A hospital isolation ward needs a radio-controlled cart that takes meals, drinks and medicine to patients, so that staff enter the rooms less often. It is to look like a familiar bedside cabinet riding on a child's roadster, complete with lit lamps and mirrors, because frightened patients should be glad to see it. Patients serve themselves. They need closed room for meals, a separate place for small things and a surface to set a cup on.

The operator stands in the corridor and can't always see the cart, so it must show the way ahead. It runs indoors on level floors and short ramps. Drinks get spilt on it, and it is wiped with disinfectant after every round. Anyone must be able to stop it at once, and to push it away when it is dead. The ward's wall chargers (13.8 V, 1.5 A, 5.5 by 2.1 mm plug) must charge it overnight.

| Target | Value |
|---|---|
| Volume | 20 a year |
| Payload | 60 kg |
| Empty mass, for a lift by two people | at most 35 kg |
| Length, width, height | at most 1,200, 700, 1,250 mm |
| Speed on the level | at least 3 km/h full, never over 5 |
| Supply and driving time, full, level | 12 V, 1.2 h |
| Ramp of 1 in 12, full | climb 5 m; hold when stopped |
| Stop on the level, by button or lost signal | within 1 m |
| Radio reach | 30 m |
| Push by hand when dead, level | at most 80 N |
| Spill held inside, level | 0.5 l |
| Full cart hits a wall at driving speed | frame undamaged |
| Cost to make | €2,500 |

**Design reasoning**

**1. What the full cart asks of its wheels**

I allow 25.5 kg for the cart, so full it weighs 85.5 kg. With 3.2% rolling drag on hard wheels it needs about 27 N on the level. That is 1.6 N m at each of two driven wheels of 240 mm. A ramp of 1 in 12 adds 85.5 × 9.81 × 0.083 = 70 N, which makes 5.8 N m a wheel. The payload is split as 340 N on the cabinet's floor, 180 N on a shelf, 50 N in a drawer and 20 N on a pull-out board.

**2. The cabinet faces the tail, with its middle between the axles**

A door in the flank would open a leaf of some 400 mm into the corridor beside a cart 620 mm wide. So door, drawer and board all open to the rear.

The cabinet is 480 wide, 440 deep and 760 high, and its top is at 1,100. Its middle lies 220 mm ahead of the rear axle, in a 600 mm wheelbase. With the board out 250 mm, its edge is 288 mm behind that axle. The empty cart's 250 N acts about 200 mm ahead of the axle, so it takes some 170 N on the edge to lift the nose. A leaning patient can press harder, so the frame needs tip rollers behind that axle, a need still missed. They must clear the foot of a ramp. Just inside the rails' ends, 130 mm behind the axle, that takes 130 / 12 = 11 mm, and some 5 for play. The cart then leans back 7° before they touch, the board's edge swings out to about 400 mm, and some 240 N on it still tips the cart. The drawer's front, out 300 mm, is 338 mm behind the axle, and the open door's edge about 400. So 250 × 200 / 338 = 148 N on the drawer or 250 × 200 / 400 = 125 N on the door already lifts the nose, and a shorter travel for the board alone is no cure. What has to be worked out is a place further back that leaves the tail buffer its room and holds the cart against a load on any of the three, if need be with shorter travels for board and drawer.

The cabinet's sides are plain. People would lift or lean by towel rails, and one of 380 mm, swung out, would tip the empty cart sideways at about 250 × 245 / 370 = 166 N on its end. Even grooves for them would give fingers a hold.

**3. A steel frame under a thin car**

The shell could carry the load, but ABS is too soft. Two steel rails, 20 by 30 with 1.2 mm walls, carry about 350 N each through posts at 70 and 370 mm. The moment is 29 N m, the stress 29,000 / 944 = 31 MPa and the sag about 0.3 mm. The same section in ABS would sag about 30 mm and creep.

So the body is a skin, and the load runs from the cabinet's floor and inner walls through aluminium cabinet rails, four posts and the steel rails. The rear axle is 42CrMo4, 16 mm thick out to the wheels. About 260 N acts 120 mm outside each rail: 31,200 / 402 = 78 MPa. At 12 mm it would be 184 MPa, with three times the slope at the wheel.

**4. Walking pace comes from the gearing**

At full lock the cart turns on a radius of about 1.1 m. At 10 km/h that is 7 m/s² sideways, and a full cart with its mass 0.55 m up tips at about 4.4. A limit in software alone isn't enough, so the gears set the speed.

Each rear wheel has its own 12,000 rpm motor behind four spur stages: 74/13 × 74/30 × 44/14 × 38/12 = 140. That gives 86 rpm, or 3.9 km/h free. One motor with a differential would save a motor but add a costly unit. Two motors on one bridge share the torque and let the wheels differ in turns.

Each drive gives 3 N m rated and 7 N m at its 8 A limit. The level needs 1.6. The ramp's 5.8 N m takes about 6.7 A, and the heat limit of 8 A for 10 s allows that for 640 / 6.7² = 14 s.

**5. One gearbox design, used three times**

The steering shares the drive's case, cover and two of its gear clusters. Only the motor, the first stage and the output gear differ, for 260:1. A worm drive would be a second design for 20 pieces a year.

Turning at a standstill takes about 0.5 × 294 N × 20 mm = 2.9 N m to scrub the tyres, and 0.6 to roll them round the kingpins, 60 mm away. Through 61 mm arms and the 45 mm crank that is 2.6 N m at the shaft, which has 4 rated. A Hall sensor reads the output gear, so the wheels come straight when the stick is let go.

**6. Brakes that close when power fails**

A spring brake of 0.06 N m sits on each drive motor's tail. Through 140:1 it holds 8.4 N m at the wheel, or 140 N for both, against the ramp's 70. The stop button breaks a feed that the turning motors can't supply, so relays and brakes drop at any speed. A release button beside it frees the brakes while a finger holds it, so a cart too flat to drive can be pushed. Both sit behind the cabinet, 510 mm from its tail face. That is too far for a patient in bed or on a chair, so the tail needs a second stop button in the same loop.

**7. A lead-acid block**

The full cart draws about 5.5 A, so 1.2 h takes 6.6 Ah. A 12 Ah block gives about 7.6 Ah at that rate. It takes the ward's 13.8 V directly. A lithium pack would save some of its 3.55 kg, but the mass limit doesn't ask for that and the cost aim speaks against it.

**8. Spills stay where a cloth reaches them**

The cabinet floor is one formed tray with a sill 8 mm high behind the door, cemented to three walls. Its ribs are raised, so a cloth runs between them. Gutters under the cockpit's front and rear edges lead what runs down the cabinet outside the tub with the electrics. Tub and battery well have drain holes.

Disinfectant is an open point: alcohol can crack stressed ABS and acrylic, and much of the porous PA12 trim is unpainted. The ward must name its agent, stressed samples must be tried in it, and the trim needs sealing too.

**9. A bump goes through the shell into the frame**

Foam buffers fill the room between shell and frame at nose and tail. At 3.4 km/h the full cart brings 38 J. Foam at 0.25 MPa over a tube face of 320 by 20 gives 1.6 kN and stops it in about 30 mm, since the bowed middle meets a wall first. The nose buffer is 61 mm deep in the middle and 42 at its ends.

**10. No moulds**

One mould at, say, €20,000 adds €1,000 to each cart of the first year. So wheels and hubcaps are bought as ride-on car spares, and the rest uses cheap tools or none.

**How it is made**

- Body, tub, door and cabinet skins: ABS, vacuum-formed. This asks for draft, round corners and one open side.
- Brackets, gear cases, trim and slow gears: PA12, sintered. The cabinet's grip, fronts, cross rails and catches are sealed with paint.
- Fast gears: acetal, hobbed and pressed on hobbed brass pinions, since small fast teeth need accuracy.
- Frame: sawn tube, drilled in jigs, welded and coated.
- Flat steel, liners, board and foam: laser-cut.
- Bought: motors, brakes, battery, receiver with handset, camera, switches, lamps, magnets and fasteners.

**Cables**

Every motor is fixed to the chassis, so no wire crosses a moving joint. Body and chassis part at four plug pairs. The cabinet carries only the lead of its two buttons. A camera on the dashboard looks ahead.

**Assembly and service**

1. Weld and coat the frame; fit bushes, knuckles, tie bar and tub.
2. Build the three gearboxes. A motor goes in and out with its pinion on, 12.6 mm through a 13.05 seat.
3. Fit the steering, then rear axle, drives and wheels.
4. Fit controller, receiver, fuses and battery.
5. Trim and wire the body on the bench, then screw it to the tub.
6. Bolt the cabinet floor to the posts, and build walls, door, drawer, board and cap on it.

For battery service, four bolts and one plug free the whole cabinet.

**Check against the brief**

| Target | Verdict |
|---|---|
| Volume 20 | met: no process needs more |
| Payload 60 kg | to be tested: 31 MPa in the rails and 78 in the axle are low, but the plastic floor, shelf and wheels need a load test |
| Mass 35 kg | met by estimate, 25.5 kg; to be weighed |
| Size | met: about 1,060 by 622 over the mirrors by 1,100 |
| Speed | met at 12 V by calculation: 3.4 km/h full, 3.9 free; a cut-off at 10.5 V would let the full cart fall to about 2.9, so the controller parks it at 11 V, but ignores dips under 15 s, since a climb takes about 9; that leaves 3.9 × 11 / 12 − 0.5 = 3.1, so close to 3 that the full cart must be timed at 11 V; even the charger's 13.8 V would give only 3.9 × 13.8 / 12 = 4.5 on the level, but a ramp drives the full cart past its free speed, so it must be timed downhill too |
| 12 V, 1.2 h | to be tested: 7.6 / 5.5 = 1.4 h expected from a new battery, somewhat less with the cut-off at 11 V |
| Charging overnight | to be tested: 7.6 Ah at 1.5 A is 5 h, plus losses and the slow end of the charge |
| Ramp, climb | to be tested: 14 s allowed, about 9 needed |
| Ramp, hold | met by the brakes, 140 N against 70; the grip of the hard wheels on a wet ramp is to be tested |
| Stop in 1 m | to be tested: about 0.3 m once the brakes close; that leaves a lost signal 0.7 m, or 0.6 s at 3.9 km/h, so the receiver's fail-safe delay has to be found, and the controller must then close the brakes at once, not only at rest |
| Reach 30 m | to be tested, also for the camera's picture, whose screen is still to be chosen |
| Push 80 N | to be tested: about 50 N expected; missed with a fully flat battery, which can't release the brakes; both need a sprung hand lever, within reach from outside, that opens them without current, at some extra cost; whether brakes so small are sold with one is to be checked |
| Spill 0.5 l | met: about 0.7 l |
| Wall impact | to be tested |
| €2,500 | not costed; bought wheels, shared gearboxes, lead-acid and no moulds serve it, but parts and hours have to be priced before release |

I accept some weak spots. Long ramps overheat the motors, and the cart then parks itself. By estimate, a sill over 3 mm must be taken rolling. Nothing senses obstacles and the camera sees only ahead, so the operator must watch. Out of sight that fails, so nose and tail need distance sensors that stop the cart short of a person. Down a ramp only 140 + 27 − 70 = 97 N brake the full cart, which takes 0.5 m from 3.9 km/h plus the time to react, so at that speed they must act from 1 m away, and at a crawl from less, or it never gets to a bed. Which kind sees a person across the cart's whole width, and how the control board reads it, has to be worked out. The gearboxes keep their grease by overlapping edges, without seals. The controller's program is still to be written.

The model below still lacks:

- tip rollers, distance sensors, the tail's stop button, the brakes' hand lever and the sealing of the trim: no release without them.

design.py (build123d, millimetres) builds the pieces and their assembly, and ends with product, the parts list, where each made piece names the folder of its shop programs. Its other words: bodies: what moves as one, the first standing still; joins: how the copies of a body hold; joints: a tree, each at 0 in the pose drawn; stops: copies that meet at the end of a range; loops: pins that close a linkage; couples: gears, screws, belts and cables; rolls: how it runs on the floor; order: each copy with the way it comes from, and how far; show: about six seconds of the product at work; set: formed after fitting; along: threaded on before the wire is fixed; carries: the load of its use; yearly: how many are made in a year; spec: the ratings, loads, sizes and flows of such a product; drives: what moves each axis; tools: tool points with their payload; harnesses: wires and cables with their ends, holds and runs, cut to length. Part 1 of 4:

FILE: design.py
"""Radio-controlled hospital meal carrier: a bedside cabinet on a ride-on roadster. It drives toward +y; the origin is on the floor under the rear axle."""

import math
from functools import cache
from itertools import accumulate

from build123d import *


SIDES = (1, -1)  # right, left
GLUE = 0.2  # bond line under trim
TRIM = 0.1  # left for the trimming of a formed edge
PLAY, WIDE_PLAY = 0.3, 0.5  # running fits of printed pieces: on a shaft; in one another, or round a loose pin
LEAD_IN, DIAGONAL = 0.5, 45
DRAFT = 3
PILOT = {2.9: 2.3, 3.5: 2.7, 4.2: 3.3, 4.8: 3.8}  # for tapping screws
PILOT_DEPTH = 16
CLEAR = {2.9: 3.2, 3: 3.4, 3.5: 3.9, 4: 4.2, 4.2: 4.6, 5: 5.5, 6: 6.6}

# Wheels and axles
WHEELBASE, TRACK = 600, 490
WHEEL_D, WHEEL_W, RIM_D = 240, 80, 170
AXLE_Z, WHEEL_X = WHEEL_D / 2, (TRACK - WHEEL_W) / 2
TREAD_BLOCKS, WHEEL_RIBS, SPOKE_PAIRS = 36, 8, 5
MOULD_DRAFT, TREAD_DEPTH = 1, 1.3
HUB_D, HUB_IN, HUB_OUT, WEB_IN, WEB_OUT, RIM_SEAT = 23, 20, 56, 52, 55, 76  # from the wheel's inner face
HOOKS, HOOK_R, HOOK_W, BARB = 4, 80, 8, 1  # hubcap's snaps
AXLE_D, THREAD_D, THREAD_L, RELIEF_D, RELIEF_W, WASHER_LAND = 12, 10, 16, 7.8, 2, 1  # M10 ends
REAR_AXLE_D, JOURNAL_X = 16, WHEEL_X + HUB_IN - 2
BUSH_SEAT, BUSH_PRESS, BUSH_BORE, BUSH_FLANGE_D, BUSH_FLANGE = 16, 0.09, 12.2, 22, 2  # the press closes the bore to 12.1
END_PLAY = 1
SHOULDER_X = WHEEL_X + HUB_OUT + BUSH_FLANGE + END_PLAY
COUPLER_AF, COUPLER_L, COUPLER_D, COUPLER_T, COUPLER_PCD = 28, 30, 64, 4, 52

# Chassis
RAIL_X, RAIL_W, RAIL_H, TUBE_WALL, RAIL_Z = 115, 20, 30, 1.5, 110
RAIL_REAR, RAIL_FRONT, RAIL_WALL = -145, 755, 1.2
BEAM_L, ACCESS_D = 410, 13
FLOOR_Z = RAIL_Z + RAIL_H
CROSS_L, CROSS_T, CROSS_Z, BUFFER_T, BUFFER_GAP = 320, 10, FLOOR_Z + RAIL_W / 2, 25, 1
NOSE_BUFFER, TAIL_BUFFER = (RAIL_FRONT + BUFFER_GAP, 798, 817), (RAIL_REAR - BUFFER_GAP, -195, -214)  # y of its back, and of the ends and the middle of its face
POST_YS, POST_CAP_T, POST_HOLE_D, TUB_BOLT_YS = (70, 370), 6, 32, (30, 480)
POSTS, TUB_BOLTS = ([(s * RAIL_X, y) for y in ys for s in SIDES] for ys in (POST_YS, TUB_BOLT_YS))
TUB_W, TUB_REAR, TUB_FRONT, TUB_TOP, TUB_WALL, TUB_FLANGE = 290, -75, 555, 250, 3, 22
TUB_Z = FLOOR_Z + TUB_WALL
BAY_DEPTH, RIB_DEPTH = 8, 5
TUB_RIBS = [*((x, 302, 30, 100) for x in (-44, 0, 44)), *((s * 82, 410, 30, 220) for s in SIDES)]  # x, y, width, length
MOTOR_HOLE_D, SHAFT_HOLE_D = 44, 20
DRAIN_D, DRAIN_X, SUMP_L, SUMP_W = 8, 85, 190, 30  # a sump runs out past both ends of the battery's well

# Gearboxes. z runs from the motor's face toward the wheel, x from the axle toward the motor.
STAGES = [(0.8, 13, 74, 0.35), (0.8, 30, 74, 0), (1.5, 14, 44, 0.25), (2, 12, 38, 0.35)]  # module, pinion, wheel, profile shift: 140 to 1
STEERING_STAGES = [(0.6, 10, 106, 0.5), *STAGES[1:]]  # 260 to 1
PINION_SPANS = [(4.5, 12.5), (9.5, 17), (16.5, 26.8), (26.3, 44)]
WHEEL_SPANS = [(5, 9.5), (10.8, 16.5), (17.8, 26.3), (27.6, 44)]  # each as wide as 12 N m at the output needs
CLUSTER_SPAN = (WHEEL_SPANS[0][0], WHEEL_SPANS[-1][1])
PRESSURE_ANGLE, BACKLASH = 20, 0.1  # backlash in modules, off each gear
TIP_SHIFT = 0.35  # teeth that are shifted further are topped, and keep a land of 0.3 module
SHAFT_XS = list(accumulate((m * (a + b) / 2 for m, a, b, _ in STAGES[::-1]), initial=0))[::-1]  # motor, three pins, axle
CASE_ROUNDS = [(0, 45), (SHAFT_XS[1], 36), (SHAFT_XS[0], 22)]  # x, radius
CASE_WALL, CASE_SPLIT, CASE_T, CASE_LIP = 3, 34, 48, 2.5
CASE_SCREWS = [(x, s * y) for x, y in ((-33, 33), (45, 43.5), (150, 34)) for s in SIDES]
PIN_D, PIN_L, PIN_Z = 6, 50, -1
PIN_DRILL, PIN_PRESS, PIN_SLIP, PIN_RUN, MOTOR_SEAT = 5.8, 5.97, 6.02, 6.05, 13.05  # reamed: case, cover, brass pinions, the motor's boss; its pinion, 12.6 across, passes that seat
CLUSTER_HUB_D, GEAR_SEAT, GEAR_PRESS = 10, 11, 0.08  # the two fast wheels are pressed on knurled seats of their pinions
INNER_HUB_D, OUTER_HUB_D, HUB_PROUD = 26, 42, 2
GEAR_HOLLOW_D, GEAR_WEB = 61, 6  # the output gear is hollowed between hub and rim
GEARBOX_X, GEARBOX_TILT, STAY_Y, EAR_T = 150, 25, 105, 10
EARS = [(STAY_Y * math.cos(math.radians(GEARBOX_TILT)), s * STAY_Y * math.sin(math.radians(GEARBOX_TILT))) for s in SIDES]
STAY_D, STAY_WALL, STAY_L = 10, 2, GEARBOX_X - RAIL_X + RAIL_W / 2 - RAIL_WALL
SPACER_D, SPACER_BORE, SPACER_L = 26, REAR_AXLE_D + 0.1, GEARBOX_X - RAIL_X - RAIL_W / 2 - HUB_PROUD - PLAY
MOTOR_D, MOTOR_L, MOTOR_BOSS_D, MOTOR_HOLES, MOTOR_SHAFT_D, MOTOR_TAB = 36, 57, 13, 25, 3.175, 8  # 550-size motor
ARMATURE_D, PINION_BORE = 23, 3.15
BRAKE_D, BRAKE_L, LEAD_OFFSET = 28, 20, 7  # on the tail of each drive motor

# Steering
KINGPIN_X, KNUCKLE_D, KNUCKLE_Z, KNUCKLE_H, STUB_D = 185, 25, 107, 28, 16
SLEEVE_D, SLEEVE_L, BUSH_L = 20, 36, 14
SLEEVE_Z = KNUCKLE_Z + KNUCKLE_H + BUSH_FLANGE
KINGPIN_TOP = SLEEVE_Z + SLEEVE_L + BUSH_FLANGE + PLAY
ARM_BACK, ARM_IN, ARM_T = 61, 11, 6
TIE_T, TIE_W, TIE_SLOT, PIVOT_D = 4, 18, 31.5, 6.2  # the slot's rear end is the stop at full lock
TIE_X, TIE_Y, TIE_Z = KINGPIN_X - ARM_IN, WHEELBASE - ARM_BACK, KNUCKLE_Z - ARM_T - 1.6 - TIE_T
SHAFT_D, SHAFT_LEAN, CRANK, LOCK = 10, 15, 45, 40
SLOT_SLOPE = 8.5  # of the crank's path through the slot
HOOK_DROP, HOOK_TIP, COTTER_AT, COTTER_D = 8, 17, 11, 2.5  # along the shaft, from the tie bar
STEERING_CASE_AT, CROSS_PIN_AT, CROSS_PIN_D, SHAFT_TOP, HUB_FLAT = 170, 179, 4, 190, 12
BRACKET_SCREWS = [(s * 52, y) for y in (372, 492) for s in SIDES]
HUB_TOP, SENSOR_MAGNET_D, SENSOR_MAGNET_T, SENSOR_GAP = 27, 8, 3, 2  # heights are above the back of the gear case
BRIDGE_H, BRIDGE_T, BRIDGE_X = 34, 4, 24
SENSOR_D, SENSOR_H, SENSOR_SPIGOT, SENSOR_FLANGE, SENSOR_SCREWS = 22, 9, 16, 3, [(0, s * 19) for s in SIDES]

# Electrics
BATTERY_L, BATTERY_W, BATTERY_H, BATTERY_Y = 151, 98, 95, 47  # 12 V 12 Ah block
BATTERY_TABS = [(-62, 30), (-62, -30)]  # plus, minus
BATTERY_TOP = TUB_Z - BAY_DEPTH + BATTERY_H
CLAMP_PITCH, CLAMP_W, CLAMP_T, PAD_L, PAD_T, PAD_SQUEEZE = 130, 20, 3, 80, 6, 2
CLAMP_Z, PILLAR_D, PILLAR_TAP, PILLAR_DRILL = BATTERY_TOP + PAD_T - PAD_SQUEEZE, 12, 12, 15
FUSE_AT, FUSE_SCREWS, FUSE_TABS, FUSE_WAYS = (-85, 255), 50, 28, 14
RECEIVER_AT, RECEIVER_W, RECEIVER_L, RECEIVER_H, RECEIVER_SOCKET = (82, 255), 26, 47, 15, -18
BOARD_W, BOARD_D, BOARD_T, BOARD_Z, BOX_Y = 130, 80, 1.6, 9, 170
BOARD_SCREWS = [(s * 60, y) for y in (-35, 35) for s in SIDES]
BOX_WALL, BOX_H, LID_H, LID_FRONT = 2, 14, 20, 25
BOX_SCREWS = [(s * 71, 12) for s in SIDES]
MOUNT_X, MOUNT_W, MOUNT_H = (TUB_W + TUB_FLANGE) / 2, 19, 4.5
TIE_MOUNTS = [*((-MOUNT_X, y) for y in (110, 250, 325)), *((MOUNT_X, y) for y in (70, 140, 270, 330))]
BACK_MOUNT_ZS = (950, 820, 690, 560)  # down the cabinet's back
CASE_MOUNT = (114, -22)  # on the steering gear case
LOOM_HOLE, LOOM_HOLE_D = (30, 305), 16  # x, z in both bulkheads

# Body. Each rib of the skin is a B-spline with these control points: (inset from its foot, height).
SKIN_WALL, SILL_Z, CROWN_Z = 2.5, 78, 350
TAIL = [(42, 70), (15, 120), (-2, 160), (0, 187), (23, 196), (28, 240), (34, 286), (44, 297), (45, 321), (60, 318)]  # the boot lip has no overhang
LAMP = [(22, 70), (6, 120), (-1, 160), (1, 184), (20, 195), (27, 240), (37, 286), (45, 297), (47, 319), (63, 317)]
CHEEK = [(26, 70), (-4, 118), (-4, 157), (9, 172), (11, 207), (24, 238), (41, 278), (48, 296), (58, 308), (74, 312)]
CORNER = [(26, 70), (0, 115), (-2, 155), (3, 176), (4, 208), (19, 236), (33, 274), (44, 294), (59, 309), (75, 316)]
HAUNCH = [(2, 70), (3, 115), (5, 155), (6, 180), (7, 208), (10, 240), (14, 276), (21, 298), (35, 316), (54, 324)]
FLANK = [(2, 70), (3, 110), (5, 150), (6, 180), (7, 208), (8, 245), (10, 282), (14, 306), (25, 326), (46, 333)]
DOOR = [(0, 70), (1, 104), (6, 114), (8, 170), (9, 215), (10, 258), (11, 292), (15, 310), (19, 334), (40, 336)]
SCOOP = [(0, 70), (1, 106), (9, 114), (11, 170), (12, 215), (13, 255), (14, 288), (16, 308), (19, 334), (40, 336)]
SCUTTLE = [(0, 70), (1, 104), (3, 120), (5, 170), (6, 215), (8, 255), (10, 280), (15, 300), (25, 322), (48, 328)]
WING = [(2, 70), (3, 110), (4, 150), (5, 180), (6, 210), (7, 245), (11, 272), (19, 288), (34, 301), (60, 307)]
BROW = [(0, 70), (1, 100), (6, 112), (8, 160), (9, 195), (12, 222), (20, 246), (32, 264), (50, 278), (76, 288)]
NOSE = [(0, 70), (1, 98), (10, 106), (12, 150), (13, 185), (17, 212), (26, 238), (42, 258), (66, 274), (96, 286)]
RIBS = [  # from the tail round the right side to the nose: foot, heading of the inset, wall, two deck heights, end on the crown
    ((0, -229), 90, TAIL, (330, 347), (0, -10)),
    ((80, -223), 97, TAIL, (326, 345), (48, -10)),
    ((160, -204), 105, LAMP, (318, 344), (96, -4)),
    ((226, -183), 112, CHEEK, (324, 346), (130, 6)),
    ((268, -152), 125, CORNER, (330, 346), (148, 22)),
    ((273, -75), 158, HAUNCH, (336, 344), (156, 50)),
    ((275, 20), 178, FLANK, (335, 340), (158, 90)),
    ((274, 150), 180, DOOR, (337, 340), (158, 160)),
    ((272, 270), 180, DOOR, (337, 340), (158, 250)),
    ((271, 385), 180, SCOOP, (337, 340), (156, 320)),
    ((270, 485), 182, SCUTTLE, (333, 340), (150, 365)),
    ((269, 610), 190, WING, (321, 336), (138, 390)),
    ((262, 740), 208, BROW, (314, 336), (116, 404)),
    ((214, 801), 240, NOSE, (320, 340), (86, 411)),
    ((112, 826), 260, NOSE, (327, 344), (45, 414)),
    ((0, 834), 270, NOSE, (330, 345), (0, 415)),
]
ARCHES = [(0, 134), (WHEELBASE, 140)]  # y, radius
LIP_W, FLARE, FLARE_RAMP = 2, 4, 20
TRIM_PROUD = 6
SEAM_Z, SEAM_KNEE, SEAM_END = 248, -112, (-62, 224)  # between body and bumper; the end is y, z
COCKPIT_HALF, COCKPIT_REAR, COCKPIT_CORNER, COCKPIT_FRONT = 203, -57, -29, 456
GUTTER_HALF, GUTTER_DEPTH, GUTTER_WALL, GUTTER_LAP, REAR_GUTTER_W, FRONT_GUTTER_W = 215, 12, 1.5, 9, 33, 22
DOOR_SEAM, SEAM_W, SEAM_DEPTH = [(128, 316), (128, 250), (176, 178), (176, 132), (420, 132), (432, 316)], 2, 0.8  # y, z
BUMPER_Z = 106
BUMPER_CUT = [(0, 153), (164, 153), (214, 98), (214, 80), (0, 80)]  # x, z
VALANCE_HALF, VALANCE_LOW, VALANCE_TOP, VALANCE_DEPTH = 220, 96, 168, SKIN_WALL + GLUE
RECESS, RECESS_Y, RECESS_SLOPE = [(0, 234), (140, 234), (66, 210), (0, 210)], -190, 40
PLATE_W, PLATE_H, PLATE_T, PLATE_Z, PLATE_SCREWS = 124, 20, 1.5, 222.5, 104
PLATE_HOLES = [(s * PLATE_SCREWS / 2, PLATE_Z) for s in SIDES]
VENT, VENT_AT, VENT_DEPTH, VENT_SLOPE = [(-40, 13), (14, 15), (14, -20), (2, -16)], (226, 192), 7, 48
EXHAUST, EXHAUST_WEB_X, EXHAUST_WEB = [(92, 123), (106, 138), (160, 138), (188, 106), (106, 106)], 136, 4
TAIL_LAMP, TAIL_LED = [(88, 283), (140, 287), (212, 289), (222, 305), (238, 303), (240, 270), (150, 269)], (184, 279)
HEADLAMP, HEAD_LED = [(122, 204), (190, 207), (226, 232), (212, 248), (136, 230)], (175, 222)
LENS_PROUD, LED_D, LED_L, LED_SOCKET_D = 3.5, 10, 16, 14
KIDNEY, INTAKE = [(5, 166), (92, 162), (112, 200), (98, 224), (5, 224)], [(0, 116), (196, 116), (200, 168), (150, 146), (0, 146)]
BADGE_D, BADGE_Z, PEG_D = 28, 279, 6
HANDLE_AT, HANDLE_L, HANDLE_H, HANDLE_PEGS = (192, 286), 52, 13, 30  # y, z
MIRROR_Y, MIRROR_Z, MIRROR_FOOT_X, MIRROR_FACE = 506, 351, 230, 6
MIRROR_ROWS = [(241, 8, 6), (254, 19, 12), (278, 24, 15), (301, 19, 12), (311, 8, 5)]  # x, half depth, half height
GLASS_X, GLASS_W, GLASS_H, GLASS_T = 277, 60, 22, 1
FITTING, SOCKET = [(113, -129), (166, -109), (180, -20), (87, -44)], [(122, -108), (153, -97), (159, -54), (108, -66)]  # x, y
SOCKET_Z, COLLAR_W, COLLAR_PROUD, DECK_STRIP_HALF, DECK_STRIP_W = 306, 6, 9, 88, 9
CAPPING = [(205, 20), (242, 20), (242, 420), (205, 420)]  # x, y
REAR_COLUMNS, FRONT_COLUMNS = [(s * 137, -86) for s in SIDES], [(s * 70, 567) for s in SIDES]
DASH_Y, DASH_W, DASH_D, DASH_TOP, DASH_WALL, DASH_SEAT = 524, 300, 108, 374, 2.5, 346
DASH_HOLE_W, DASH_HOLE_D, PANEL_Y = 250, 52, 508
JACK_X, CHARGE_FUSE_X, ROCKER_X, CAMERA_X, STOP_SOCKET_X, POLE_PITCH = -110, -82, -48, 0, 60, 11

# Cabinet
CABINET_W, CABINET_D, CABINET_Z, CABINET_H, BOW = 480, 440, 340, 760, 38
TOP_Z, CAP_H, PANEL = CABINET_Z + CABINET_H, 38, 2.5
CAP_Z = TOP_Z - CAP_H
INSIDE_X, STILE_BEVEL, SIDE_WALL = 211, 9, 2.1
FIELD_W, FIELD_H, FIELD_DEPTH = 316, 600, 1.5  # the sunk field in each side
SIDE_T, SIDE_H = CABINET_W / 2 - INSIDE_X - PANEL, CAP_Z - CABINET_Z
BACK_Y, BACK_T = CABINET_D + STILE_BEVEL - 2 * PANEL, 1.9
FRONT_HALF = INSIDE_X - 2
FOOT_W, FOOT_H = 16, 22
BASE_Z, BASE_WALL = 400, 3.5
FLOOR_RIB_XS, FLOOR_RIB_Y, FLOOR_RIB_W, FLOOR_RIB_L, FLOOR_RIB_H = range(-150, 151, 75), 230, 30, 330, 8  # raised, so that spills are wiped out between them
DOOR_SILL_Y = 38  # a rib from wall to wall behind the door makes the floor a tray that holds 0.7 l
BEARER, BEARER_L = 20, 450  # cabinet rails
BEARER_Z = BASE_Z - BASE_WALL - BEARER
SEAL_T, SEAL_SET = 3, 2.5  # rubber washers in the floor, free and squeezed
BOLT_SLEEVE_D, BOLT_SLEEVE_L = 10, BASE_Z + SEAL_SET - BEARER_Z - TUBE_WALL
BATTEN, LEDGE_L, LEDGE_SCREWS, GUSSET_T, GUSSET_L = 15, 260, 200, 10, 56
ANGLE, ANGLE_T, ANGLE_SPAN, RIVET_ZS = 20, 1.5, (410, 1010), (420, 710, 1000)
CROSS_H, CROSS_BACK, CROSS_RIB_PITCH, CROSS_SCREW_YS = 19, 40, 75, (10, 32)
MID_Z, HEAD_Z = 872, CAP_Z - CROSS_H
CAP_SCREWS = [(s * x, y) for x, y in ((110, -14), (150, BACK_Y - BATTEN / 2)) for s in SIDES]  # a driver reaches them past the pull-out board
RUNNER_W, RUNNER_Y, RUNNER_L = 12, 18, 402
RUNNER_WALL, RUNNER_SOLE, RUNNER_SLOT, RUNNER_LIP, SIDE_PLAY = 2, 6, 6, 4, 0.8
SLIDE_HALF = INSIDE_X - RUNNER_WALL - SIDE_PLAY
SHELF_ZS, SHELF_T, SHELF_D, SHELF_LEDGE_H, DIMPLE_R, DIMPLE_DEPTH = (600, 730), 3, 390, 6, 10, 1  # tilted between its ledges, the shelf passes the open door
DIMPLES = [(x, y) for x in range(-150, 151, 75) for y in range(110, 351, 80)]
STIFFENER_W, STIFFENER_H, STIFFENER_L, STIFFENER_X, STIFFENER_YS = 10, 15, 390, 180, (75, 220, 365)  # on the pull-out board, under the shelf
DOOR_LOW, DOOR_TOP, DOOR_BACK, DOOR_WALL, DOOR_LINER_T = 401.5, 869.5, 11, 2.3, 1  # it stands on one washer, with 3 of end play for the scatter of forming
HINGE, DOOR_SWING = (197, -3), 100
CHECK_EYE, CHECK_PIN, CHECK_Z, CHECK_W, CHECK_T, LUG_W, LUG_H = (130, 22), (90, 30), 861, 14, 1.5, 22, 13  # the link that ends the door's swing
BRACE_T, BRACE_FRONTS, BRACE_BACK = 4, [(CROSS_RIB_PITCH, -32), (2 * CROSS_RIB_PITCH, -20)], (170, 37)  # slanting ribs in the cross rail
BRACES = [*((CHECK_PIN, end) for end in (HINGE, *BRACE_FRONTS)), (BRACE_FRONTS[0], BRACE_BACK)]  # they lead the link's pull to the hinge
HINGE_PIN_L, HINGE_BLOCK, HINGE_SEAT, HINGE_INSET, LOOSE_PIN_L, PIN_RECESS = 30, 40, 16, 6, 35, 3
GRIP_X, GRIP_Z, GRIP_W, GRIP_H = -178, 635, 42, 88
DRAWER_LOW, DRAWER_TOP, DRAWER_BACK, DRAWER_TRAVEL = 893, 1016, 12, 300
SCOOP_DEPTH, PULL_HALF, PULL_H, STUD_Z = 22, 60, 24, 975
TRAY_W, TRAY_Y, TRAY_L, TRAY_TOP, TRAY_H, TRAY_WALL, TRAY_LIP = 380, 22, 390, 988, 92, 2, 5
TRAY_SCREWS = [(s * 130, z) for z in (920, 968) for s in SIDES]
SLIDE_T, SLIDE_W, STOP_D, STOP_H = 3, 18, 14, 22
LEAF_Z, LEAF_T, LEAF_L, LEAF_TRAVEL, LEAF_SCREWS = 1021, 5, 420, 250, (-150, 0, 150)  # pull-out board
WINDOW_W, WINDOW_L, WINDOW_AT = 145, 120, (92.5, 340)  # in the end of the board that stays inside
EDGE_LOW, EDGE_TOP = 1018, 1042
CATCH_W, CATCH_L, CATCH_H, MAGNET_D, MAGNET_T, STRIKE_T = 16, 26, 11.4, 8, 5, 1.5
CATCH_Y, CATCH_SCREWS = DRAWER_BACK + STRIKE_T, (9, 20)
CATCHES = [(-1, 675), (-1, 940), (1, 940), (-1, 1037)]  # side, height: door, drawer twice, board
SIDE_SCREWS = [(y, z) for z in (1004, 790, 560, 430) for y in (44, 400)]  # from inside
STOP_Y, STOP_Z, STOP_BOX_W, STOP_BOX_H, STOP_BOX_T, STOP_SCREW_X = 473, CAP_Z - 1, 92, 60, 4, 54  # two buttons, at hand height behind the cap
STOP_X, RELEASE_X, RELEASE_D = -20, 24, 16


# Features that many pieces share


def rod(d, z0, z1, at=((0, 0),), mode=Mode.ADD, on=Plane.XY):
    with Locations(*(on.location * Pos(x, y, (z0 + z1) / 2) for x, y in at)):
        Cylinder(d / 2, abs(z1 - z0), mode=mode)


def bore(d, z0, z1, at=((0, 0),), on=Plane.XY):
    rod(d, z0, z1, at, Mode.SUBTRACT, on)


def lead_in(d, z, way=1, at=((0, 0),), on=Plane.XY):
    """Chamfers the mouth of a bore that opens at z, upward (way 1) or downward."""
    with Locations(*(on.location * Pos(x, y, z) * Rot(90 - 90 * way, 0, 0) for x, y in at)):
        Cone(d / 2 - LEAD_IN, d / 2 + 3 * LEAD_IN, 4 * LEAD_IN, mode=Mode.SUBTRACT)


def drill_point(d, z, way, at):
    """What the drill leaves beyond a reamed seat that ends at z, upward (way 1) or downward."""
    point = turned([(0, 0), (d / 2, 0), (d / 2, PLAY), (0, PLAY + 0.3 * d)])
    add([Pos(x, y, z) * Rot(90 - 90 * way, 0, 0) * point for x, y in at], mode=Mode.SUBTRACT)


def block(x0, x1, y0, y1, z0, z1, mode=Mode.ADD):
    with Locations(((x0 + x1) / 2, (y0 + y1) / 2, (z0 + z1) / 2)):
        Box(abs(x1 - x0), abs(y1 - y0), abs(z1 - z0), mode=mode)


def both_halves(half):
    return [*half[1:-1], *((-x, y) for x, y in half[-2:0:-1])]


def outline(corners, radius, grow=0.0):
    """A polygon with round corners, grown or shrunk all round."""
    clockwise = sum(a[0] * b[1] - a[1] * b[0] for a, b in zip(corners, corners[1:] + corners[:1])) < 0
    with BuildSketch() as shape:
        Polygon(*(corners[::-1] if clockwise else corners), align=None)
        if grow:
            offset(amount=grow, kind=Kind.INTERSECTION)
        fillet(shape.vertices(), max(radius + grow, 1))
    return shape.sketch


def prism(sketch, start, end, on=Plane.XY):
    with BuildPart() as solid:
        extrude(on.offset(start) * sketch, end - start, dir=on.z_dir)
    return solid.part


def pad(x, y, width, length, z0, z1, radius, draft):
    """A rounded block that narrows from z0 to z1."""
    lean = abs(z1 - z0) * math.tan(math.radians(draft))
    with BuildPart() as solid:
        for z, less in ((z0, 0), (z1, lean)):
            with BuildSketch(Plane((x, y, z))):
                RectangleRounded(width - 2 * less, length - 2 * less, radius - less)
        loft(ruled=True)
    return solid.part


def bead(x, y, width, length, z, depth, wall=0.0):
    """A stiffening trough with sides at 30 degrees, sunk from the face at z; with wall, its far side."""
    slope = math.radians(30)
    grow = wall / math.cos(slope) + math.tan(slope)
    with BuildPart() as trough:
        add(pad(x, y, width + 2 * grow, length + 2 * grow, z + 1, z - depth - wall, 14 + grow, 30))
        fillet(trough.edges().group_by(Axis.Z)[0], 2 + wall)
    return trough.part


def turned(profile):
    with BuildPart() as piece:
        with BuildSketch(Plane.XZ):
            Polygon(*profile, align=None)
        revolve(axis=Axis.Z)
    return piece.part


def ring_profile(d, hole, length):
    r = d / 2
    return [(hole / 2, 0), (r - LEAD_IN, 0), (r, LEAD_IN), (r, length - LEAD_IN), (r - LEAD_IN, length), (hole / 2, length)]


def left_hand(right):
    with BuildPart() as piece:
        add(right.mirror(Plane.YZ))
    return piece.part


def diagonal(long_piece):
    """Long printed pieces lie corner to corner in the printer."""
    with BuildPart() as piece:
        add(long_piece, rotation=(0, 0, DIAGONAL))
    return piece.part


# The car's skin, and the panels and trim that are cut from it


def on_spline(points, t):
    """The point at t on the cubic B-spline with these control points, which wrap round."""
    k, f = int(t // 1), t % 1
    weights = ((1 - f) ** 3, 3 * f**3 - 6 * f**2 + 4, -3 * f**3 + 3 * f**2 + 3 * f + 1, f**3)
    return tuple(sum(w * points[(k + i - 1) % len(points)][axis] for i, w in enumerate(weights)) / 6 for axis in range(3))


@cache
def skin_lines(tucked):
    """Lines round the car from sill to crown, as points with normals. The body's forming tool has no tuck under the bumper."""
    half = []
    for foot, heading, wall, deck, crown in RIBS:
        if not tucked and wall[0][0] > wall[1][0]:
            wall = [(wall[2][0] - 4, wall[0][1]), (wall[2][0] - 2, wall[1][1]), *wall[2:]]
        rib = [Vector(*foot, z) + Vector(inset, 0).rotate(Axis.Z, heading) for inset, z in wall]
        tops = [rib[-1] + (Vector(*crown) - rib[-1]) * (k / 3) for k in (1, 2, 3)]
        rib += [Vector(p.X, p.Y, z) for p, z in zip(tops, (*deck, CROWN_Z))]
        half.append([tuple(p) for p in (*rib, rib[-1] * 2 - rib[-2], rib[0] * 2 - rib[1])])
    ribs = half + [[(-x, y, z) for x, y, z in rib] for rib in half[-2:0:-1]]
    level = cache(lambda v: [on_spline(rib, v) for rib in ribs])

    def point_and_normal(u, v):
        at = lambda du, dv: Vector(on_spline(level(v + dv), u + du))
        return at(0, 0), (at(0.01, 0) - at(-0.01, 0)).cross(at(0, 0.01) - at(0, -0.01)).normalized()

    return [[point_and_normal(u / 2, v / 3) for u in range(2 * len(ribs))] for v in range(3 * (len(ribs[0]) - 3) + 1)]


@cache
def skin(depth, tucked=True):
    """The solid under the car's surface, depth inside it."""
    lines, wires = skin_lines(tucked), []
    for line in lines:
        points = [p - normal * depth for p, normal in line]
        if line is lines[0] or line is lines[-1]:
            height = line[0][0].Z - depth * (line is lines[-1])
            points = [Vector(p.X, p.Y, height) for p in points]
        at = lambda k: points[k % len(points)]
        way = lambda k: (at(k + 1) - at(k - 1)) * (2 / 3) - (at(k + 2) - at(k - 2)) / 12
        stretch = lambda k: Edge.make_spline([at(k + i) for i in range(11)], [way(k), way(k + 10)], parameters=list(range(11)), scale=False)
        wires.append(Wire([stretch(k) for k in range(5, len(points), 10)]))
    return Solid.make_loft(wires)


@cache
def on_skin(start, way):
    """The plane that touches the skin where a line from outside meets it."""
    point, normal = skin(0).find_intersection_points(Axis(start, way))[0]
    return Plane(point, Vector(0, 0, 1).cross(normal), normal)


def tail_seat(x, z):
    return on_skin((x, -300, z), (0, 1, 0))


def nose_seat(x, z):
    return on_skin((x, 900, z), (0, -1, 0))


def handle_seat(side):
    return on_skin((side * 300, *HANDLE_AT), (-side, 0, 0))


def mirror_seat(side):
    return on_skin((side * MIRROR_FOOT_X, MIRROR_Y, 400), (0, 0, -1))


def lamp_seats():
    return [seat(s * x, z) for seat, (x, z) in ((tail_seat, TAIL_LED), (nose_seat, HEAD_LED)) for s in SIDES]


def peg_seats():
    handles = [Plane(handle_seat(s).location * Pos(k * HANDLE_PEGS / 2, 0)) for s in SIDES for k in SIDES]
    return [tail_seat(0, BADGE_Z), *map(mirror_seat, SIDES), *handles]


def through_tail(sketch):
    return prism(sketch, 60, 250, Plane.XZ)


def through_nose(sketch):
    return prism(sketch, -860, -690, Plane.XZ)


def through_deck(sketch):
    return prism(sketch, 290, 370)


def layer(region, outer, inner):
    """What lies in a region between two depths of the skin."""
    with BuildPart() as piece:
        add(region)
        add(skin(outer), mode=Mode.INTERSECT)
        add(skin(inner), mode=Mode.SUBTRACT)
    return piece.part


def arch_outline(y, r):
    """A wheel arch, whose legs spread by the draft."""
    spring = Vector(r, 0).rotate(Axis.Z, DRAFT)
    foot = spring + Vector(0, -90).rotate(Axis.Z, DRAFT)
    at = lambda p, s: (y + s * p.X, AXLE_Z + p.Y)
    with BuildSketch() as arch:
        with BuildLine():
            ThreePointArc(at(spring, 1), (y, AXLE_Z + r), at(spring, -1))
            Polyline(at(spring, -1), at(foot, -1), at(foot, 1), at(spring, 1))
        make_face()
    return arch.sketch


def flare_outline(y, radius, depth):
    """Bounds a right arch's lip: a ramp from the lip's face down to the skin, drawn out along the axle."""
    def ring(r, height, x=None):
        round_top = [Vector(r, 0).rotate(Axis.Z, angle) for angle in range(0, 181, 10)]
        places = [*((y + r, z) for z in leg), *((y + p.X, AXLE_Z + p.Y) for p in round_top), *((y - r, z) for z in leg[::-1])]
        points = [on_skin((300, *at), (-1, 0, 0)).offset(height - depth).origin + Vector(0, y - at[0], AXLE_Z - at[1]) * (depth / 6 / r) for at in places]
        crest = Edge.make_spline([Vector(x or p.X, p.Y, p.Z) for p in points], parameters=list(range(len(points))))
        return Wire([crest, *Wire.make_polygon([crest @ 1, crest @ 1 - Vector(0, 0, 40), crest @ 0 - Vector(0, 0, 40), crest @ 0], close=False).edges()])

    lip, foot, leg = (radius + LIP_W, FLARE + 1), (radius + LIP_W + FLARE_RAMP, -2), (SILL_Z - 6, SILL_Z + 18)
    return Solid.make_loft([ring(*lip, 300), ring(*lip), ring(*foot), ring(*foot, 190)], ruled=True)


@cache
def flared(depth, tucked=True):
    """The skin with the raised lips of its four wheel arches."""
    right = [flare_outline(*arch, depth) for arch in ARCHES]
    return skin(depth, tucked).fuse(*(skin(depth - FLARE, tucked) & lip for lip in (*right, *(lip.mirror(Plane.YZ) for lip in right))))


def cockpit_outline(grow=0.0):
    half, front = COCKPIT_HALF + grow, COCKPIT_FRONT + grow
    with BuildSketch() as cockpit:
        with BuildLine():
            rear = ThreePointArc((-half, COCKPIT_CORNER - grow), (0, COCKPIT_REAR - grow), (half, COCKPIT_CORNER - grow))
            Polyline(rear @ 1, (half, front), (-half, front), rear @ 0)
        make_face()
        fillet(cockpit.vertices(), 12)
    return cockpit.sketch


def deck_openings():
    with BuildSketch() as openings:
        add(cockpit_outline())
        for s in SIDES:
            add(outline([(s * x, y) for x, y in SOCKET], 4, 2.7))
        with Locations((0, PANEL_Y)):
            RectangleRounded(DASH_HOLE_W, DASH_HOLE_D, 10)
    return openings.sketch


def bumper_side():
    """The bumper as seen from the side, before the arch is cut."""
    with BuildSketch() as side:
        Polygon((-260, 40), (SEAM_END[0], 40), SEAM_END, (SEAM_KNEE, SEAM_Z), (-260, SEAM_Z), align=None)
    return side.sketch


def door_seam():
    with BuildLine() as seam:
        FilletPolyline(*DOOR_SEAM, radius=24)
    return seam.wire()


def make_body():
    with BuildPart() as body:
        add(flared(0).cut(flared(SKIN_WALL)))
        with BuildSketch(Plane.YZ):
            add([*(arch_outline(*arch) for arch in ARCHES), bumper_side()])
            Rectangle(2000, 2 * SILL_Z)
        extrude(amount=300, both=True, mode=Mode.SUBTRACT)
        with BuildSketch(mode=Mode.PRIVATE) as groove:
            add(Face(door_seam().offset_2d(SEAM_W / 2)))
        grooves = prism(groove.sketch, -300, 300, Plane.YZ).cut(skin(SEAM_DEPTH))
        add([through_deck(deck_openings()), *grooves.solids()], mode=Mode.SUBTRACT)
        with BuildPart(mode=Mode.SUBTRACT):
            rod(PEG_D, 300, 360, FRONT_COLUMNS)
            with Locations(*lamp_seats()):
                Cylinder(LED_SOCKET_D / 2 + 0.25, 12)
            with Locations(*peg_seats()):
                Cylinder(PEG_D / 2, 12)
    return body.part


def pocket(corners, radius, floor, slope, wall, rise=0.0):
    """A recess over a floor plane, with sloping sides, that rises toward its mouth; with wall, its far side."""
    lean = math.radians(slope)
    section_at = lambda height: floor.location * Pos(0, rise * (height + wall / 2), height) * outline(corners, radius, wall / math.cos(lean) + height * math.tan(lean)).wire()
    with BuildPart() as recess:
        add(Solid.make_loft([section_at(-wall), section_at(20)], ruled=True))
        fillet(recess.faces().sort_by(Axis(floor.origin, floor.z_dir))[0].edges(), radius - 1 + wall)
    return recess.part


def bumper_form(depth):
    """The solid under the bumper's surface, with plate recess and corner vents."""
    vent = pocket(VENT, 4, tail_seat(*VENT_AT).offset(-VENT_DEPTH), VENT_SLOPE, depth)
    recess = pocket(both_halves(RECESS), 3.2, Plane.XZ.offset(-RECESS_Y), RECESS_SLOPE, depth, 0.3)
    with BuildPart() as form:
        block(-300, 300, -260, -55 + depth, 60, 360)
        add(flared(depth), mode=Mode.INTERSECT)
        add([recess, vent, vent.mirror(Plane.YZ)], mode=Mode.SUBTRACT)
    return form.part


def make_rear_bumper():
    with BuildPart() as bumper:
        with BuildSketch(Plane.YZ):
            add(bumper_side())
            add(arch_outline(*ARCHES[0]), mode=Mode.SUBTRACT)
            Rectangle(2000, 2 * BUMPER_Z, mode=Mode.SUBTRACT)
            Rectangle(2000, 2 * (SEAM_Z - TRIM), mode=Mode.INTERSECT)
        extrude(amount=300, both=True)
        add(through_tail(outline(both_halves(BUMPER_CUT), 12)), mode=Mode.SUBTRACT)
        add(bumper_form(0), mode=Mode.INTERSECT)
        add(bumper_form(SKIN_WALL), mode=Mode.SUBTRACT)
        bore(CLEAR[2.9], -RECESS_Y - 5, -RECESS_Y + 1, PLATE_HOLES, Plane.XZ)
    return bumper.part


def make_valance():
    with BuildPart() as region:
        block(-VALANCE_HALF, VALANCE_HALF, -250, -100, VALANCE_LOW, VALANCE_TOP)
    return layer(region.part, VALANCE_DEPTH, VALANCE_DEPTH + SKIN_WALL)


@cache
def make_right_bumper_tab():
    """Laps the seam from inside"""
    with BuildPart() as region:
        block(150, 222, -250, -100, SEAM_Z - 22, SEAM_Z + 18)
    return layer(region.part, VALANCE_DEPTH, VALANCE_DEPTH + SKIN_WALL)


def make_left_bumper_tab():
    return left_hand(make_right_bumper_tab())


@cache
def make_right_exhaust():
    with BuildSketch() as mouths:
        add(outline(EXHAUST, 6, -5))
        with Locations((EXHAUST_WEB_X, AXLE_Z)):
            Rectangle(EXHAUST_WEB, 60, mode=Mode.SUBTRACT)
    with BuildPart() as exhaust:
        add(layer(through_tail(outline(EXHAUST, 6)), -LENS_PROUD, SKIN_WALL))
        add(through_tail(mouths.sketch).cut(skin(SEAM_DEPTH)).solids(), mode=Mode.SUBTRACT)
    return exhaust.part


def make_left_exhaust():
    return left_hand(make_right_exhaust())


def lens(region, seat):
    """A lamp's lens, with the socket that reaches through the body."""
    with BuildPart() as lamp:
        add(layer(region, -LENS_PROUD, -GLUE))
        rod(LED_SOCKET_D, -12, 1.5, on=seat)
        bore(LED_D + 0.2, -12, 0, on=seat)
        lead_in(LED_D, -12, -1, on=seat)
    return lamp.part


@cache
def make_right_tail_lens():
    return lens(through_tail(outline(TAIL_LAMP, 1.5)), tail_seat(*TAIL_LED))


def make_left_tail_lens():
    return left_hand(make_right_tail_lens())


@cache
def make_right_head_lens():
    return lens(through_nose(outline(HEADLAMP, 5)), nose_seat(*HEAD_LED))


def make_left_head_lens():
    return left_hand(make_right_head_lens())


def make_grille():
    with BuildSketch() as frame:
        for s in SIDES:
            add(outline([(s * x, z) for x, z in KIDNEY], 12))
        with Locations((0, 195)):
            Rectangle(16, 24)
    with BuildSketch() as slots:
        with Locations(*((s * x, 194) for x in range(20, 91, 14) for s in SIDES)):
            Rectangle(9, 42)
    with BuildPart() as grille:
        add(layer(through_nose(frame.sketch), -TRIM_PROUD, -GLUE))
        add(through_nose(slots.sketch).cut(skin(-LENS_PROUD)).solids(), mode=Mode.SUBTRACT)
    return grille.part


@cache
def make_right_air_intake():
    return layer(through_nose(outline(INTAKE, 5, -3)), -LENS_PROUD, -GLUE)


def make_left_air_intake():
    return left_hand(make_right_air_intake())


@cache
def make_right_deck_fitting():
    with BuildPart() as fitting:
        add(through_deck(outline(FITTING, 8) - cockpit_outline()))
        add(skin(-TRIM_PROUD), mode=Mode.INTERSECT)
        add(through_deck(outline(SOCKET, 4, COLLAR_W)))
        add(skin(-GLUE), mode=Mode.SUBTRACT)
        add(prism(outline(SOCKET, 4, 2), SOCKET_Z - 3, 370))
        add(skin(-COLLAR_PROUD), mode=Mode.INTERSECT)
        add(prism(outline(SOCKET, 4), SOCKET_Z, 370), mode=Mode.SUBTRACT)
        bore(CLEAR[4.2], SOCKET_Z - 3, SOCKET_Z, REAR_COLUMNS[:1])
    return fitting.part


def make_left_deck_fitting():
    return left_hand(make_right_deck_fitting())


def make_deck_strip():
    with BuildSketch() as strip:
        add(cockpit_outline(DECK_STRIP_W) - cockpit_outline())
        Rectangle(2 * DECK_STRIP_HALF, 200, mode=Mode.INTERSECT)
    return layer(through_deck(strip.sketch), -TRIM_PROUD, -GLUE / 4)


def gutter(band, width):
    """Hangs under an edge of the cockpit and takes what runs down the cabinet. It falls with the deck to both ends, which lie outside tub and gearboxes"""
    deck = lambda lower: Pos(0, 0, -lower) * skin(VALANCE_DEPTH)
    with BuildPart() as channel:
        add(through_deck(band(GUTTER_WALL, -width - GUTTER_WALL)).cut(deck(GUTTER_DEPTH + GUTTER_WALL)))
        add(through_deck(band(GUTTER_LAP, -GUTTER_WALL)).cut(deck(GUTTER_WALL)))
        add(through_deck(band(0, -width)).cut(deck(GUTTER_DEPTH)), mode=Mode.SUBTRACT)
        add(deck(0), mode=Mode.INTERSECT)
    return diagonal(channel.part)


def make_rear_gutter():
    rise = COCKPIT_CORNER - COCKPIT_REAR
    radius = (COCKPIT_HALF**2 + rise**2) / (2 * rise)

    def band(outer, inner):
        with BuildSketch() as plan:
            with Locations((0, COCKPIT_REAR + radius)):
                Circle(radius + outer)
                Circle(radius + inner, mode=Mode.SUBTRACT)
            Rectangle(2 * GUTTER_HALF, 200, mode=Mode.INTERSECT)
        return plan.sketch

    return gutter(band, REAR_GUTTER_W)


def make_front_gutter():
    def band(outer, inner):
        with BuildSketch() as plan, Locations((0, COCKPIT_FRONT + inner)):
            Rectangle(2 * GUTTER_HALF, outer - inner, align=(Align.CENTER, Align.MIN))
        return plan.sketch

    return gutter(band, FRONT_GUTTER_W)


def buffer(back, ends, middle):
    """Firm closed-cell foam, glued into the shell in front of a cross tube"""
    half = CROSS_L / 2
    with BuildPart() as foam:
        with BuildSketch():
            with BuildLine():
                face = ThreePointArc((-half, ends), (0, middle), (half, ends))
                Polyline(face @ 1, (half, back), (-half, back), face @ 0)
            make_face()
        extrude(amount=BUFFER_T, dir=(0, 0, 1))
    return foam.part


def make_nose_buffer():
    return buffer(*NOSE_BUFFER)


def make_tail_buffer():
    return buffer(*TAIL_BUFFER)


@cache
def capping():
    return layer(through_deck(outline(CAPPING, 4)), -TRIM_PROUD, -GLUE)


def make_right_capping():
    return diagonal(capping())


def make_left_capping():
    return diagonal(left_hand(capping()))


def make_badge():
    seat = tail_seat(0, BADGE_Z)
    with BuildPart() as badge:
        rod(BADGE_D, -6, 4, on=seat)
        fillet(badge.edges().filter_by(GeomType.CIRCLE).sort_by(Axis.Y)[0], 2)
        add(skin(-GLUE), mode=Mode.SUBTRACT)
        bore(BADGE_D - 11, 3.2, 4, on=seat)
        rod(PEG_D - GLUE, -5, 2, on=seat)
    return badge.part


def make_number_plate():
    with BuildPart() as plate:
        with BuildSketch():
            RectangleRounded(PLATE_W, PLATE_H, 3)
            with GridLocations(PLATE_SCREWS, 0, 2, 1):
                Circle(CLEAR[2.9] / 2, mode=Mode.SUBTRACT)
        extrude(amount=PLATE_T)
    return plate.part


def make_car_door_trim():
    with BuildPart() as handle:
        with BuildSketch():
            SlotOverall(HANDLE_L, HANDLE_H)
        extrude(amount=7)
        fillet(handle.edges().group_by(Axis.Z)[-1], 4)
        rod(PEG_D - GLUE, -5, 0, [(s * HANDLE_PEGS / 2, 0) for s in SIDES])
    return handle.part


def mirror_face(side):
    return Plane((side * GLASS_X, MIRROR_Y - MIRROR_FACE, MIRROR_Z), (1, 0, 0), (0, -1, 0))


@cache
def make_right_mirror():
    with BuildPart() as stalk:
        for x, z, half in ((MIRROR_FOOT_X - 14, 304, 15), (MIRROR_FOOT_X + 28, MIRROR_Z - 2, 6)):
            with BuildSketch(Plane((x, MIRROR_Y + 2, z))):
                Ellipse(half + 2, half)
        loft()
        add(skin(-GLUE), mode=Mode.SUBTRACT)
    with BuildPart() as shell:
        for x, depth, height in MIRROR_ROWS:
            with BuildSketch(Plane.YZ.offset(x)), Locations((MIRROR_Y, MIRROR_Z)):
                Ellipse(depth, height)
        loft()
        split(bisect_by=mirror_face(1), keep=Keep.BOTTOM)
        add(stalk.part)
        rod(PEG_D - GLUE, -8, 2, on=mirror_seat(1))
    return shell.part


def make_left_mirror():
    return left_hand(make_right_mirror())


def make_mirror_glass():
    with BuildPart() as glass:
        with BuildSketch() as face:
            with BuildLine():
                for s in SIDES:
                    ThreePointArc((-s * GLASS_W / 2, s * 5), (0, s * GLASS_H / 2), (s * GLASS_W / 2, s * 5))
                    Line((s * GLASS_W / 2, 5), (s * GLASS_W / 2, -5))
            make_face()
            fillet(face.vertices(), 4)
        extrude(amount=GLASS_T, dir=(0, 0, 1))
    return glass.part


def make_rear_bulkhead():
    """Stands on the tub's flange, and carries the deck and the bumper"""
    x, y = REAR_COLUMNS[0]
    face = Plane.XZ.offset(-RECESS_Y - SKIN_WALL)
    with BuildPart() as flange:
        block(-98, 98, y - 20, y + 14, 290, 360)
    with BuildPart() as bulkhead:
        block(-95, 95, y - 1.5, y + 1.5, TUB_TOP, 360)
        add(flange.part.cut(skin(VALANCE_DEPTH + SKIN_WALL)))
        add(skin(VALANCE_DEPTH), mode=Mode.INTERSECT)
        block(-x, x, y - 1.5, y + 1.5, TUB_TOP, SOCKET_Z - 6)
        rod(14, TUB_TOP, SOCKET_Z - 3, REAR_COLUMNS)
        arm = [(y, TUB_TOP + 3), (y, 296), (face.origin.Y + 12, PLATE_Z + 5), (face.origin.Y + 12, PLATE_Z - 5), (y - 20, TUB_TOP + 3)]
        for at, _ in PLATE_HOLES:
            add(prism(outline(arm, 1), at - 1.5, at + 1.5, Plane.YZ))
        rod(10, -20, 0, PLATE_HOLES, on=face)
        bore(PILOT[2.9], -11, 0, PLATE_HOLES, on=face)
        bore(PILOT[4.2], TUB_TOP, SOCKET_Z, REAR_COLUMNS)
        bore(LOOM_HOLE_D, -y - 2, -y + 2, [LOOM_HOLE], Plane.XZ)
    return bulkhead.part

def make_front_bulkhead():
    """Stands on the tub's flange, and carries the bonnet"""
    y = FRONT_COLUMNS[0][1]
    with BuildPart() as flange:
        block(-150, 150, y - 18, y + 18, 290, 360)
    with BuildPart() as bulkhead:
        block(-145, 145, y - 1.5, y + 1.5, TUB_TOP, 360)
        rod(14, TUB_TOP, 360, FRONT_COLUMNS)
        add(flange.part.cut(skin(VALANCE_DEPTH + SKIN_WALL)))
        add(skin(VALANCE_DEPTH), mode=Mode.INTERSECT)
        bore(PILOT[4.2], TUB_TOP, TUB_TOP + PILOT_DEPTH, FRONT_COLUMNS)
        bore(PILOT[4.2], DASH_SEAT - 35, 360, FRONT_COLUMNS)
        bore(LOOM_HOLE_D, -y - 2, -y + 2, [LOOM_HOLE], Plane.XZ)
    return bulkhead.part


def make_dashboard():
    def cowl(wall):
        with BuildPart() as solid:
            add(pad(0, DASH_Y, DASH_W + 20 - 2 * wall, DASH_D + 20 - 2 * wall, 300, DASH_TOP - wall, 40 - wall, 6))
            fillet(solid.edges().group_by(Axis.Z)[-1], 8 - wall)
        return solid.part

    with BuildPart() as dash:
        add(cowl(0).cut(cowl(DASH_WALL)))
        rod(14, 300, DASH_TOP - 1, FRONT_COLUMNS)
        add(skin(-GLUE), mode=Mode.SUBTRACT)
        bore(10, DASH_SEAT, DASH_TOP, FRONT_COLUMNS)
        bore(CLEAR[4.2], 300, DASH_SEAT, FRONT_COLUMNS)
        with BuildSketch(Plane((0, PANEL_Y, DASH_TOP))):
            for x, d in ((JACK_X, 8.2), (CHARGE_FUSE_X, 12.3), (CAMERA_X, 10.3), (STOP_SOCKET_X, 8.2)):
                with Locations((x, 0)):
                    Circle(d / 2)
            with Locations((ROCKER_X, 0)):
                Rectangle(30.2, 22.2)  # standard 30 x 22 rocker cut-out
        extrude(amount=-DASH_WALL, mode=Mode.SUBTRACT)
    return dash.part


# Chassis and steering


def drive_plane(side):
    return Plane((side * GEARBOX_X, 0, AXLE_Z), Vector(0, 1, 0).rotate(Axis.X, GEARBOX_TILT), (side, 0, 0))


SHAFT_PLANE = Plane(Pos(0, TIE_Y, TIE_Z + TIE_T / 2) * Rot(SHAFT_LEAN, 0, 0) * Pos(0, -CRANK))
STEERING_PLANE = Plane(SHAFT_PLANE.offset(STEERING_CASE_AT).origin, -SHAFT_PLANE.y_dir, -SHAFT_PLANE.z_dir)
MOTOR_AT = tuple(drive_plane(1).from_local_coords((SHAFT_XS[0], 0)))[1:]
SHAFT_HOLE_Y = SHAFT_PLANE.origin.Y - (FLOOR_Z - SHAFT_PLANE.origin.Z) * math.tan(math.radians(SHAFT_LEAN))
CLAMP_BOLTS = [(0, BATTERY_Y + s * CLAMP_PITCH / 2) for s in SIDES]
FUSE_BOLTS = [(FUSE_AT[0], FUSE_AT[1] + s * FUSE_SCREWS / 2) for s in SIDES]
FLOOR_HOLES = [
    (POST_HOLE_D, POSTS), (SHAFT_HOLE_D, [(0, SHAFT_HOLE_Y)]), (CLEAR[6], TUB_BOLTS), (CLEAR[5], CLAMP_BOLTS),
    (CLEAR[4.2], BRACKET_SCREWS + FUSE_BOLTS), (CLEAR[2.9], [(x, BOX_Y + y) for x, y in BOX_SCREWS]),
]
DRAINS = [(BAY_DEPTH, [(s * DRAIN_X, BATTERY_Y) for s in SIDES]), (RIB_DEPTH, [rib[:2] for rib in TUB_RIBS])]  # depth under the floor, places


def box_tube(width, height, start, end, on, wall=TUBE_WALL):
    with BuildSketch() as section:
        RectangleRounded(width, height, 2 * wall)
        RectangleRounded(width - 2 * wall, height - 2 * wall, wall, mode=Mode.SUBTRACT)
    return prism(section.sketch, start, end, on)


def chassis_rail(side):
    """Each bolt clamps one wall only; its head or spacer passes the other."""
    with BuildPart() as rail:
        add(box_tube(RAIL_W, RAIL_H, -RAIL_FRONT, -RAIL_REAR, Plane.XZ, RAIL_WALL))
        bore(CLEAR[6], -RAIL_H, RAIL_H, [(0, y) for y in TUB_BOLT_YS])
        bore(ACCESS_D, -RAIL_H, 0, [(0, y) for y in TUB_BOLT_YS])
        for d, y, start in ((REAR_AXLE_D + PLAY, 0, -RAIL_W), (CLEAR[5], STAY_Y, -RAIL_W), (STAY_D + 0.2, STAY_Y, 0)):
            bore(d, side * start, side * RAIL_W, [(y, AXLE_Z - RAIL_Z - RAIL_H / 2)], Plane.YZ)
    return rail.part


def make_right_chassis_rail():
    return chassis_rail(1)


def make_left_chassis_rail():
    return chassis_rail(-1)


def make_cross_tube():
    return box_tube(CROSS_T, RAIL_W, -CROSS_L / 2, CROSS_L / 2, Plane.YZ, RAIL_WALL)


def make_front_beam():
    with BuildPart() as beam:
        add(box_tube(RAIL_H, RAIL_W, -BEAM_L / 2, BEAM_L / 2, Plane.YZ, RAIL_WALL))
        bore(SLEEVE_D, -RAIL_W, RAIL_W, [(s * KINGPIN_X, 0) for s in SIDES])
    return beam.part


def threaded_end(z):
    """From a journal's shoulder at z, over a land that centres the washer and through the relief, to the tip of its M10 thread."""
    r, land, tip = THREAD_D / 2, z + WASHER_LAND, z + THREAD_L
    return [(AXLE_D / 2, z), (r, z), (r, land), (RELIEF_D / 2, land), (RELIEF_D / 2, land + RELIEF_W), (r, land + RELIEF_W), (r, tip - 1), (r - 1, tip), (0, tip)]


def flanged(length):
    d = BUSH_SEAT + BUSH_PRESS
    return [(BUSH_BORE / 2, 0), (BUSH_FLANGE_D / 2, 0), (BUSH_FLANGE_D / 2, BUSH_FLANGE), (d / 2, BUSH_FLANGE), *ring_profile(d, BUSH_BORE, length)[3:]]


STUB_START, STUB_COLLAR = -KNUCKLE_D / 2 - 3, WHEEL_X + HUB_IN - KINGPIN_X - 2.5 - PLAY
STUB_PROFILE = [(0, STUB_START), (STUB_D / 2 - 0.05, STUB_START), (STUB_D / 2 - 0.05, STUB_COLLAR), (AXLE_D / 2, STUB_COLLAR), *threaded_end(SHOULDER_X - KINGPIN_X)]
KINGPIN_PROFILE = [(0, -ARM_T), (AXLE_D / 2, -ARM_T), (AXLE_D / 2, 0), (KNUCKLE_D / 2, 0), (KNUCKLE_D / 2, KNUCKLE_H), (AXLE_D / 2, KNUCKLE_H), *threaded_end(KINGPIN_TOP - KNUCKLE_Z)]
AXLE_END = [(REAR_AXLE_D / 2, JOURNAL_X - LEAD_IN), (REAR_AXLE_D / 2 - LEAD_IN, JOURNAL_X), (AXLE_D / 2, JOURNAL_X), *threaded_end(SHOULDER_X)]
AXLE_PROFILE = [*((r, -z) for r, z in AXLE_END[::-1]), *AXLE_END]
SLEEVE_PROFILE = ring_profile(SLEEVE_D - 0.1, BUSH_SEAT, SLEEVE_L)
SPACER_PROFILE = ring_profile(SPACER_D, SPACER_BORE, SPACER_L)
BUSH_PROFILE, WHEEL_BUSH_PROFILE = flanged(BUSH_L), flanged(BUSH_FLANGE + HUB_OUT - HUB_IN)


def make_kingpin_sleeve():
    return turned(SLEEVE_PROFILE)


def make_kingpin_bush():
    return turned(BUSH_PROFILE)


def make_wheel_bush():
    return turned(WHEEL_BUSH_PROFILE)


def make_kingpin():
    with BuildPart() as kingpin:
        add(turned(KINGPIN_PROFILE))
        bore(STUB_D, -KNUCKLE_D, KNUCKLE_D, [(0, AXLE_Z - KNUCKLE_Z)], Plane.YZ)
    return kingpin.part


def make_stub_axle():
    return turned(STUB_PROFILE)


def make_rear_axle():
    return turned(AXLE_PROFILE)


def make_axle_spacer():
    with BuildPart() as spacer:
        add(turned(SPACER_PROFILE))
        bore(5, 0, SPACER_D, [(0, SPACER_L / 2)], Plane.YZ)
    return spacer.part


def spacer_tube(length, d=STAY_D, wall=STAY_WALL):
    with BuildPart() as spacer:
        rod(d, 0, length)
        bore(d - 2 * wall, 0, length)
    return spacer.part


def make_stay_spacer():
    return spacer_tube(STAY_L)


def make_clamp_spacer():
    """Tapped at both ends, so that the clamp comes off from above."""
    with BuildPart() as pillar:
        rod(PILLAR_D, 0, CLAMP_Z - TUB_Z)
        for z, way in ((0, 1), (CLAMP_Z - TUB_Z, -1)):
            bore(5, z, z + way * PILLAR_TAP)
            bore(4.2, z, z + way * PILLAR_DRILL)
    return pillar.part


def make_bolt_sleeve():
    return spacer_tube(BOLT_SLEEVE_L, BOLT_SLEEVE_D, TUBE_WALL)


def make_post():
    return box_tube(BEARER, BEARER, 0, BEARER_Z - POST_CAP_T - FLOOR_Z, Plane.XY)


def make_post_cap():
    with BuildPart() as cap:
        with BuildSketch():
            RectangleRounded(BEARER, BEARER, 2 * TUBE_WALL)
        extrude(amount=POST_CAP_T)
        bore(6, 0, POST_CAP_T)
    return cap.part


def belted(rounds, less=0.0):
    """The outline that a belt takes round circles (x, radius) on the x axis."""
    with BuildSketch() as shape:
        for x, r in rounds:
            with Locations((x, 0)):
                Circle(r - less)
        for pair in zip(rounds, rounds[1:]):
            (x0, r0), (x1, r1) = pair
            lean = math.asin((r0 - r1) / (x1 - x0))
            a, b = [(x + (r - less) * math.sin(lean), (r - less) * math.cos(lean)) for x, r in pair]
            Polygon(b, a, (a[0], -a[1]), (b[0], -b[1]), align=None)
    return shape.sketch


def make_steering_arm():
    length = math.hypot(ARM_BACK, ARM_IN)
    with BuildPart() as arm:
        extrude(belted([(0, 17), (length, 10)]), ARM_T)
        bore(AXLE_D + 0.2, 0, ARM_T)
        bore(6, 0, ARM_T, [(length, 0)])
    return arm.part


def make_tie_bar():
    with BuildPart() as bar:
        with BuildSketch():
            SlotCenterToCenter(2 * TIE_X, TIE_W)
            with Locations((0, -9)):
                RectangleRounded(34, TIE_SLOT + 18, 12)
                SlotOverall(TIE_SLOT, SHAFT_D + PLAY, rotation=90, mode=Mode.SUBTRACT)
            with GridLocations(2 * TIE_X, 0, 2, 1):
                Circle(PIVOT_D / 2, mode=Mode.SUBTRACT)
        extrude(amount=TIE_T)
    return bar.part


def make_steering_shaft():
    with BuildPart() as shaft:
        with BuildLine(Plane.YZ):
            Line((0, SHAFT_TOP), (0, -HOOK_DROP))
            ThreePointArc((0, -HOOK_DROP), (CRANK / 2, -HOOK_DROP - CRANK / 2), (CRANK, -HOOK_DROP))
            Line((CRANK, -HOOK_DROP), (CRANK, HOOK_TIP))
        with BuildSketch(Plane.XY.offset(SHAFT_TOP)):
            Circle(SHAFT_D / 2)
        sweep()
        bore(CROSS_PIN_D, -SHAFT_D, SHAFT_D, [(0, CROSS_PIN_AT)], Plane.YZ)
        bore(COTTER_D, -SHAFT_D, SHAFT_D, [(CRANK, COTTER_AT)], Plane.YZ)
    return shaft.part
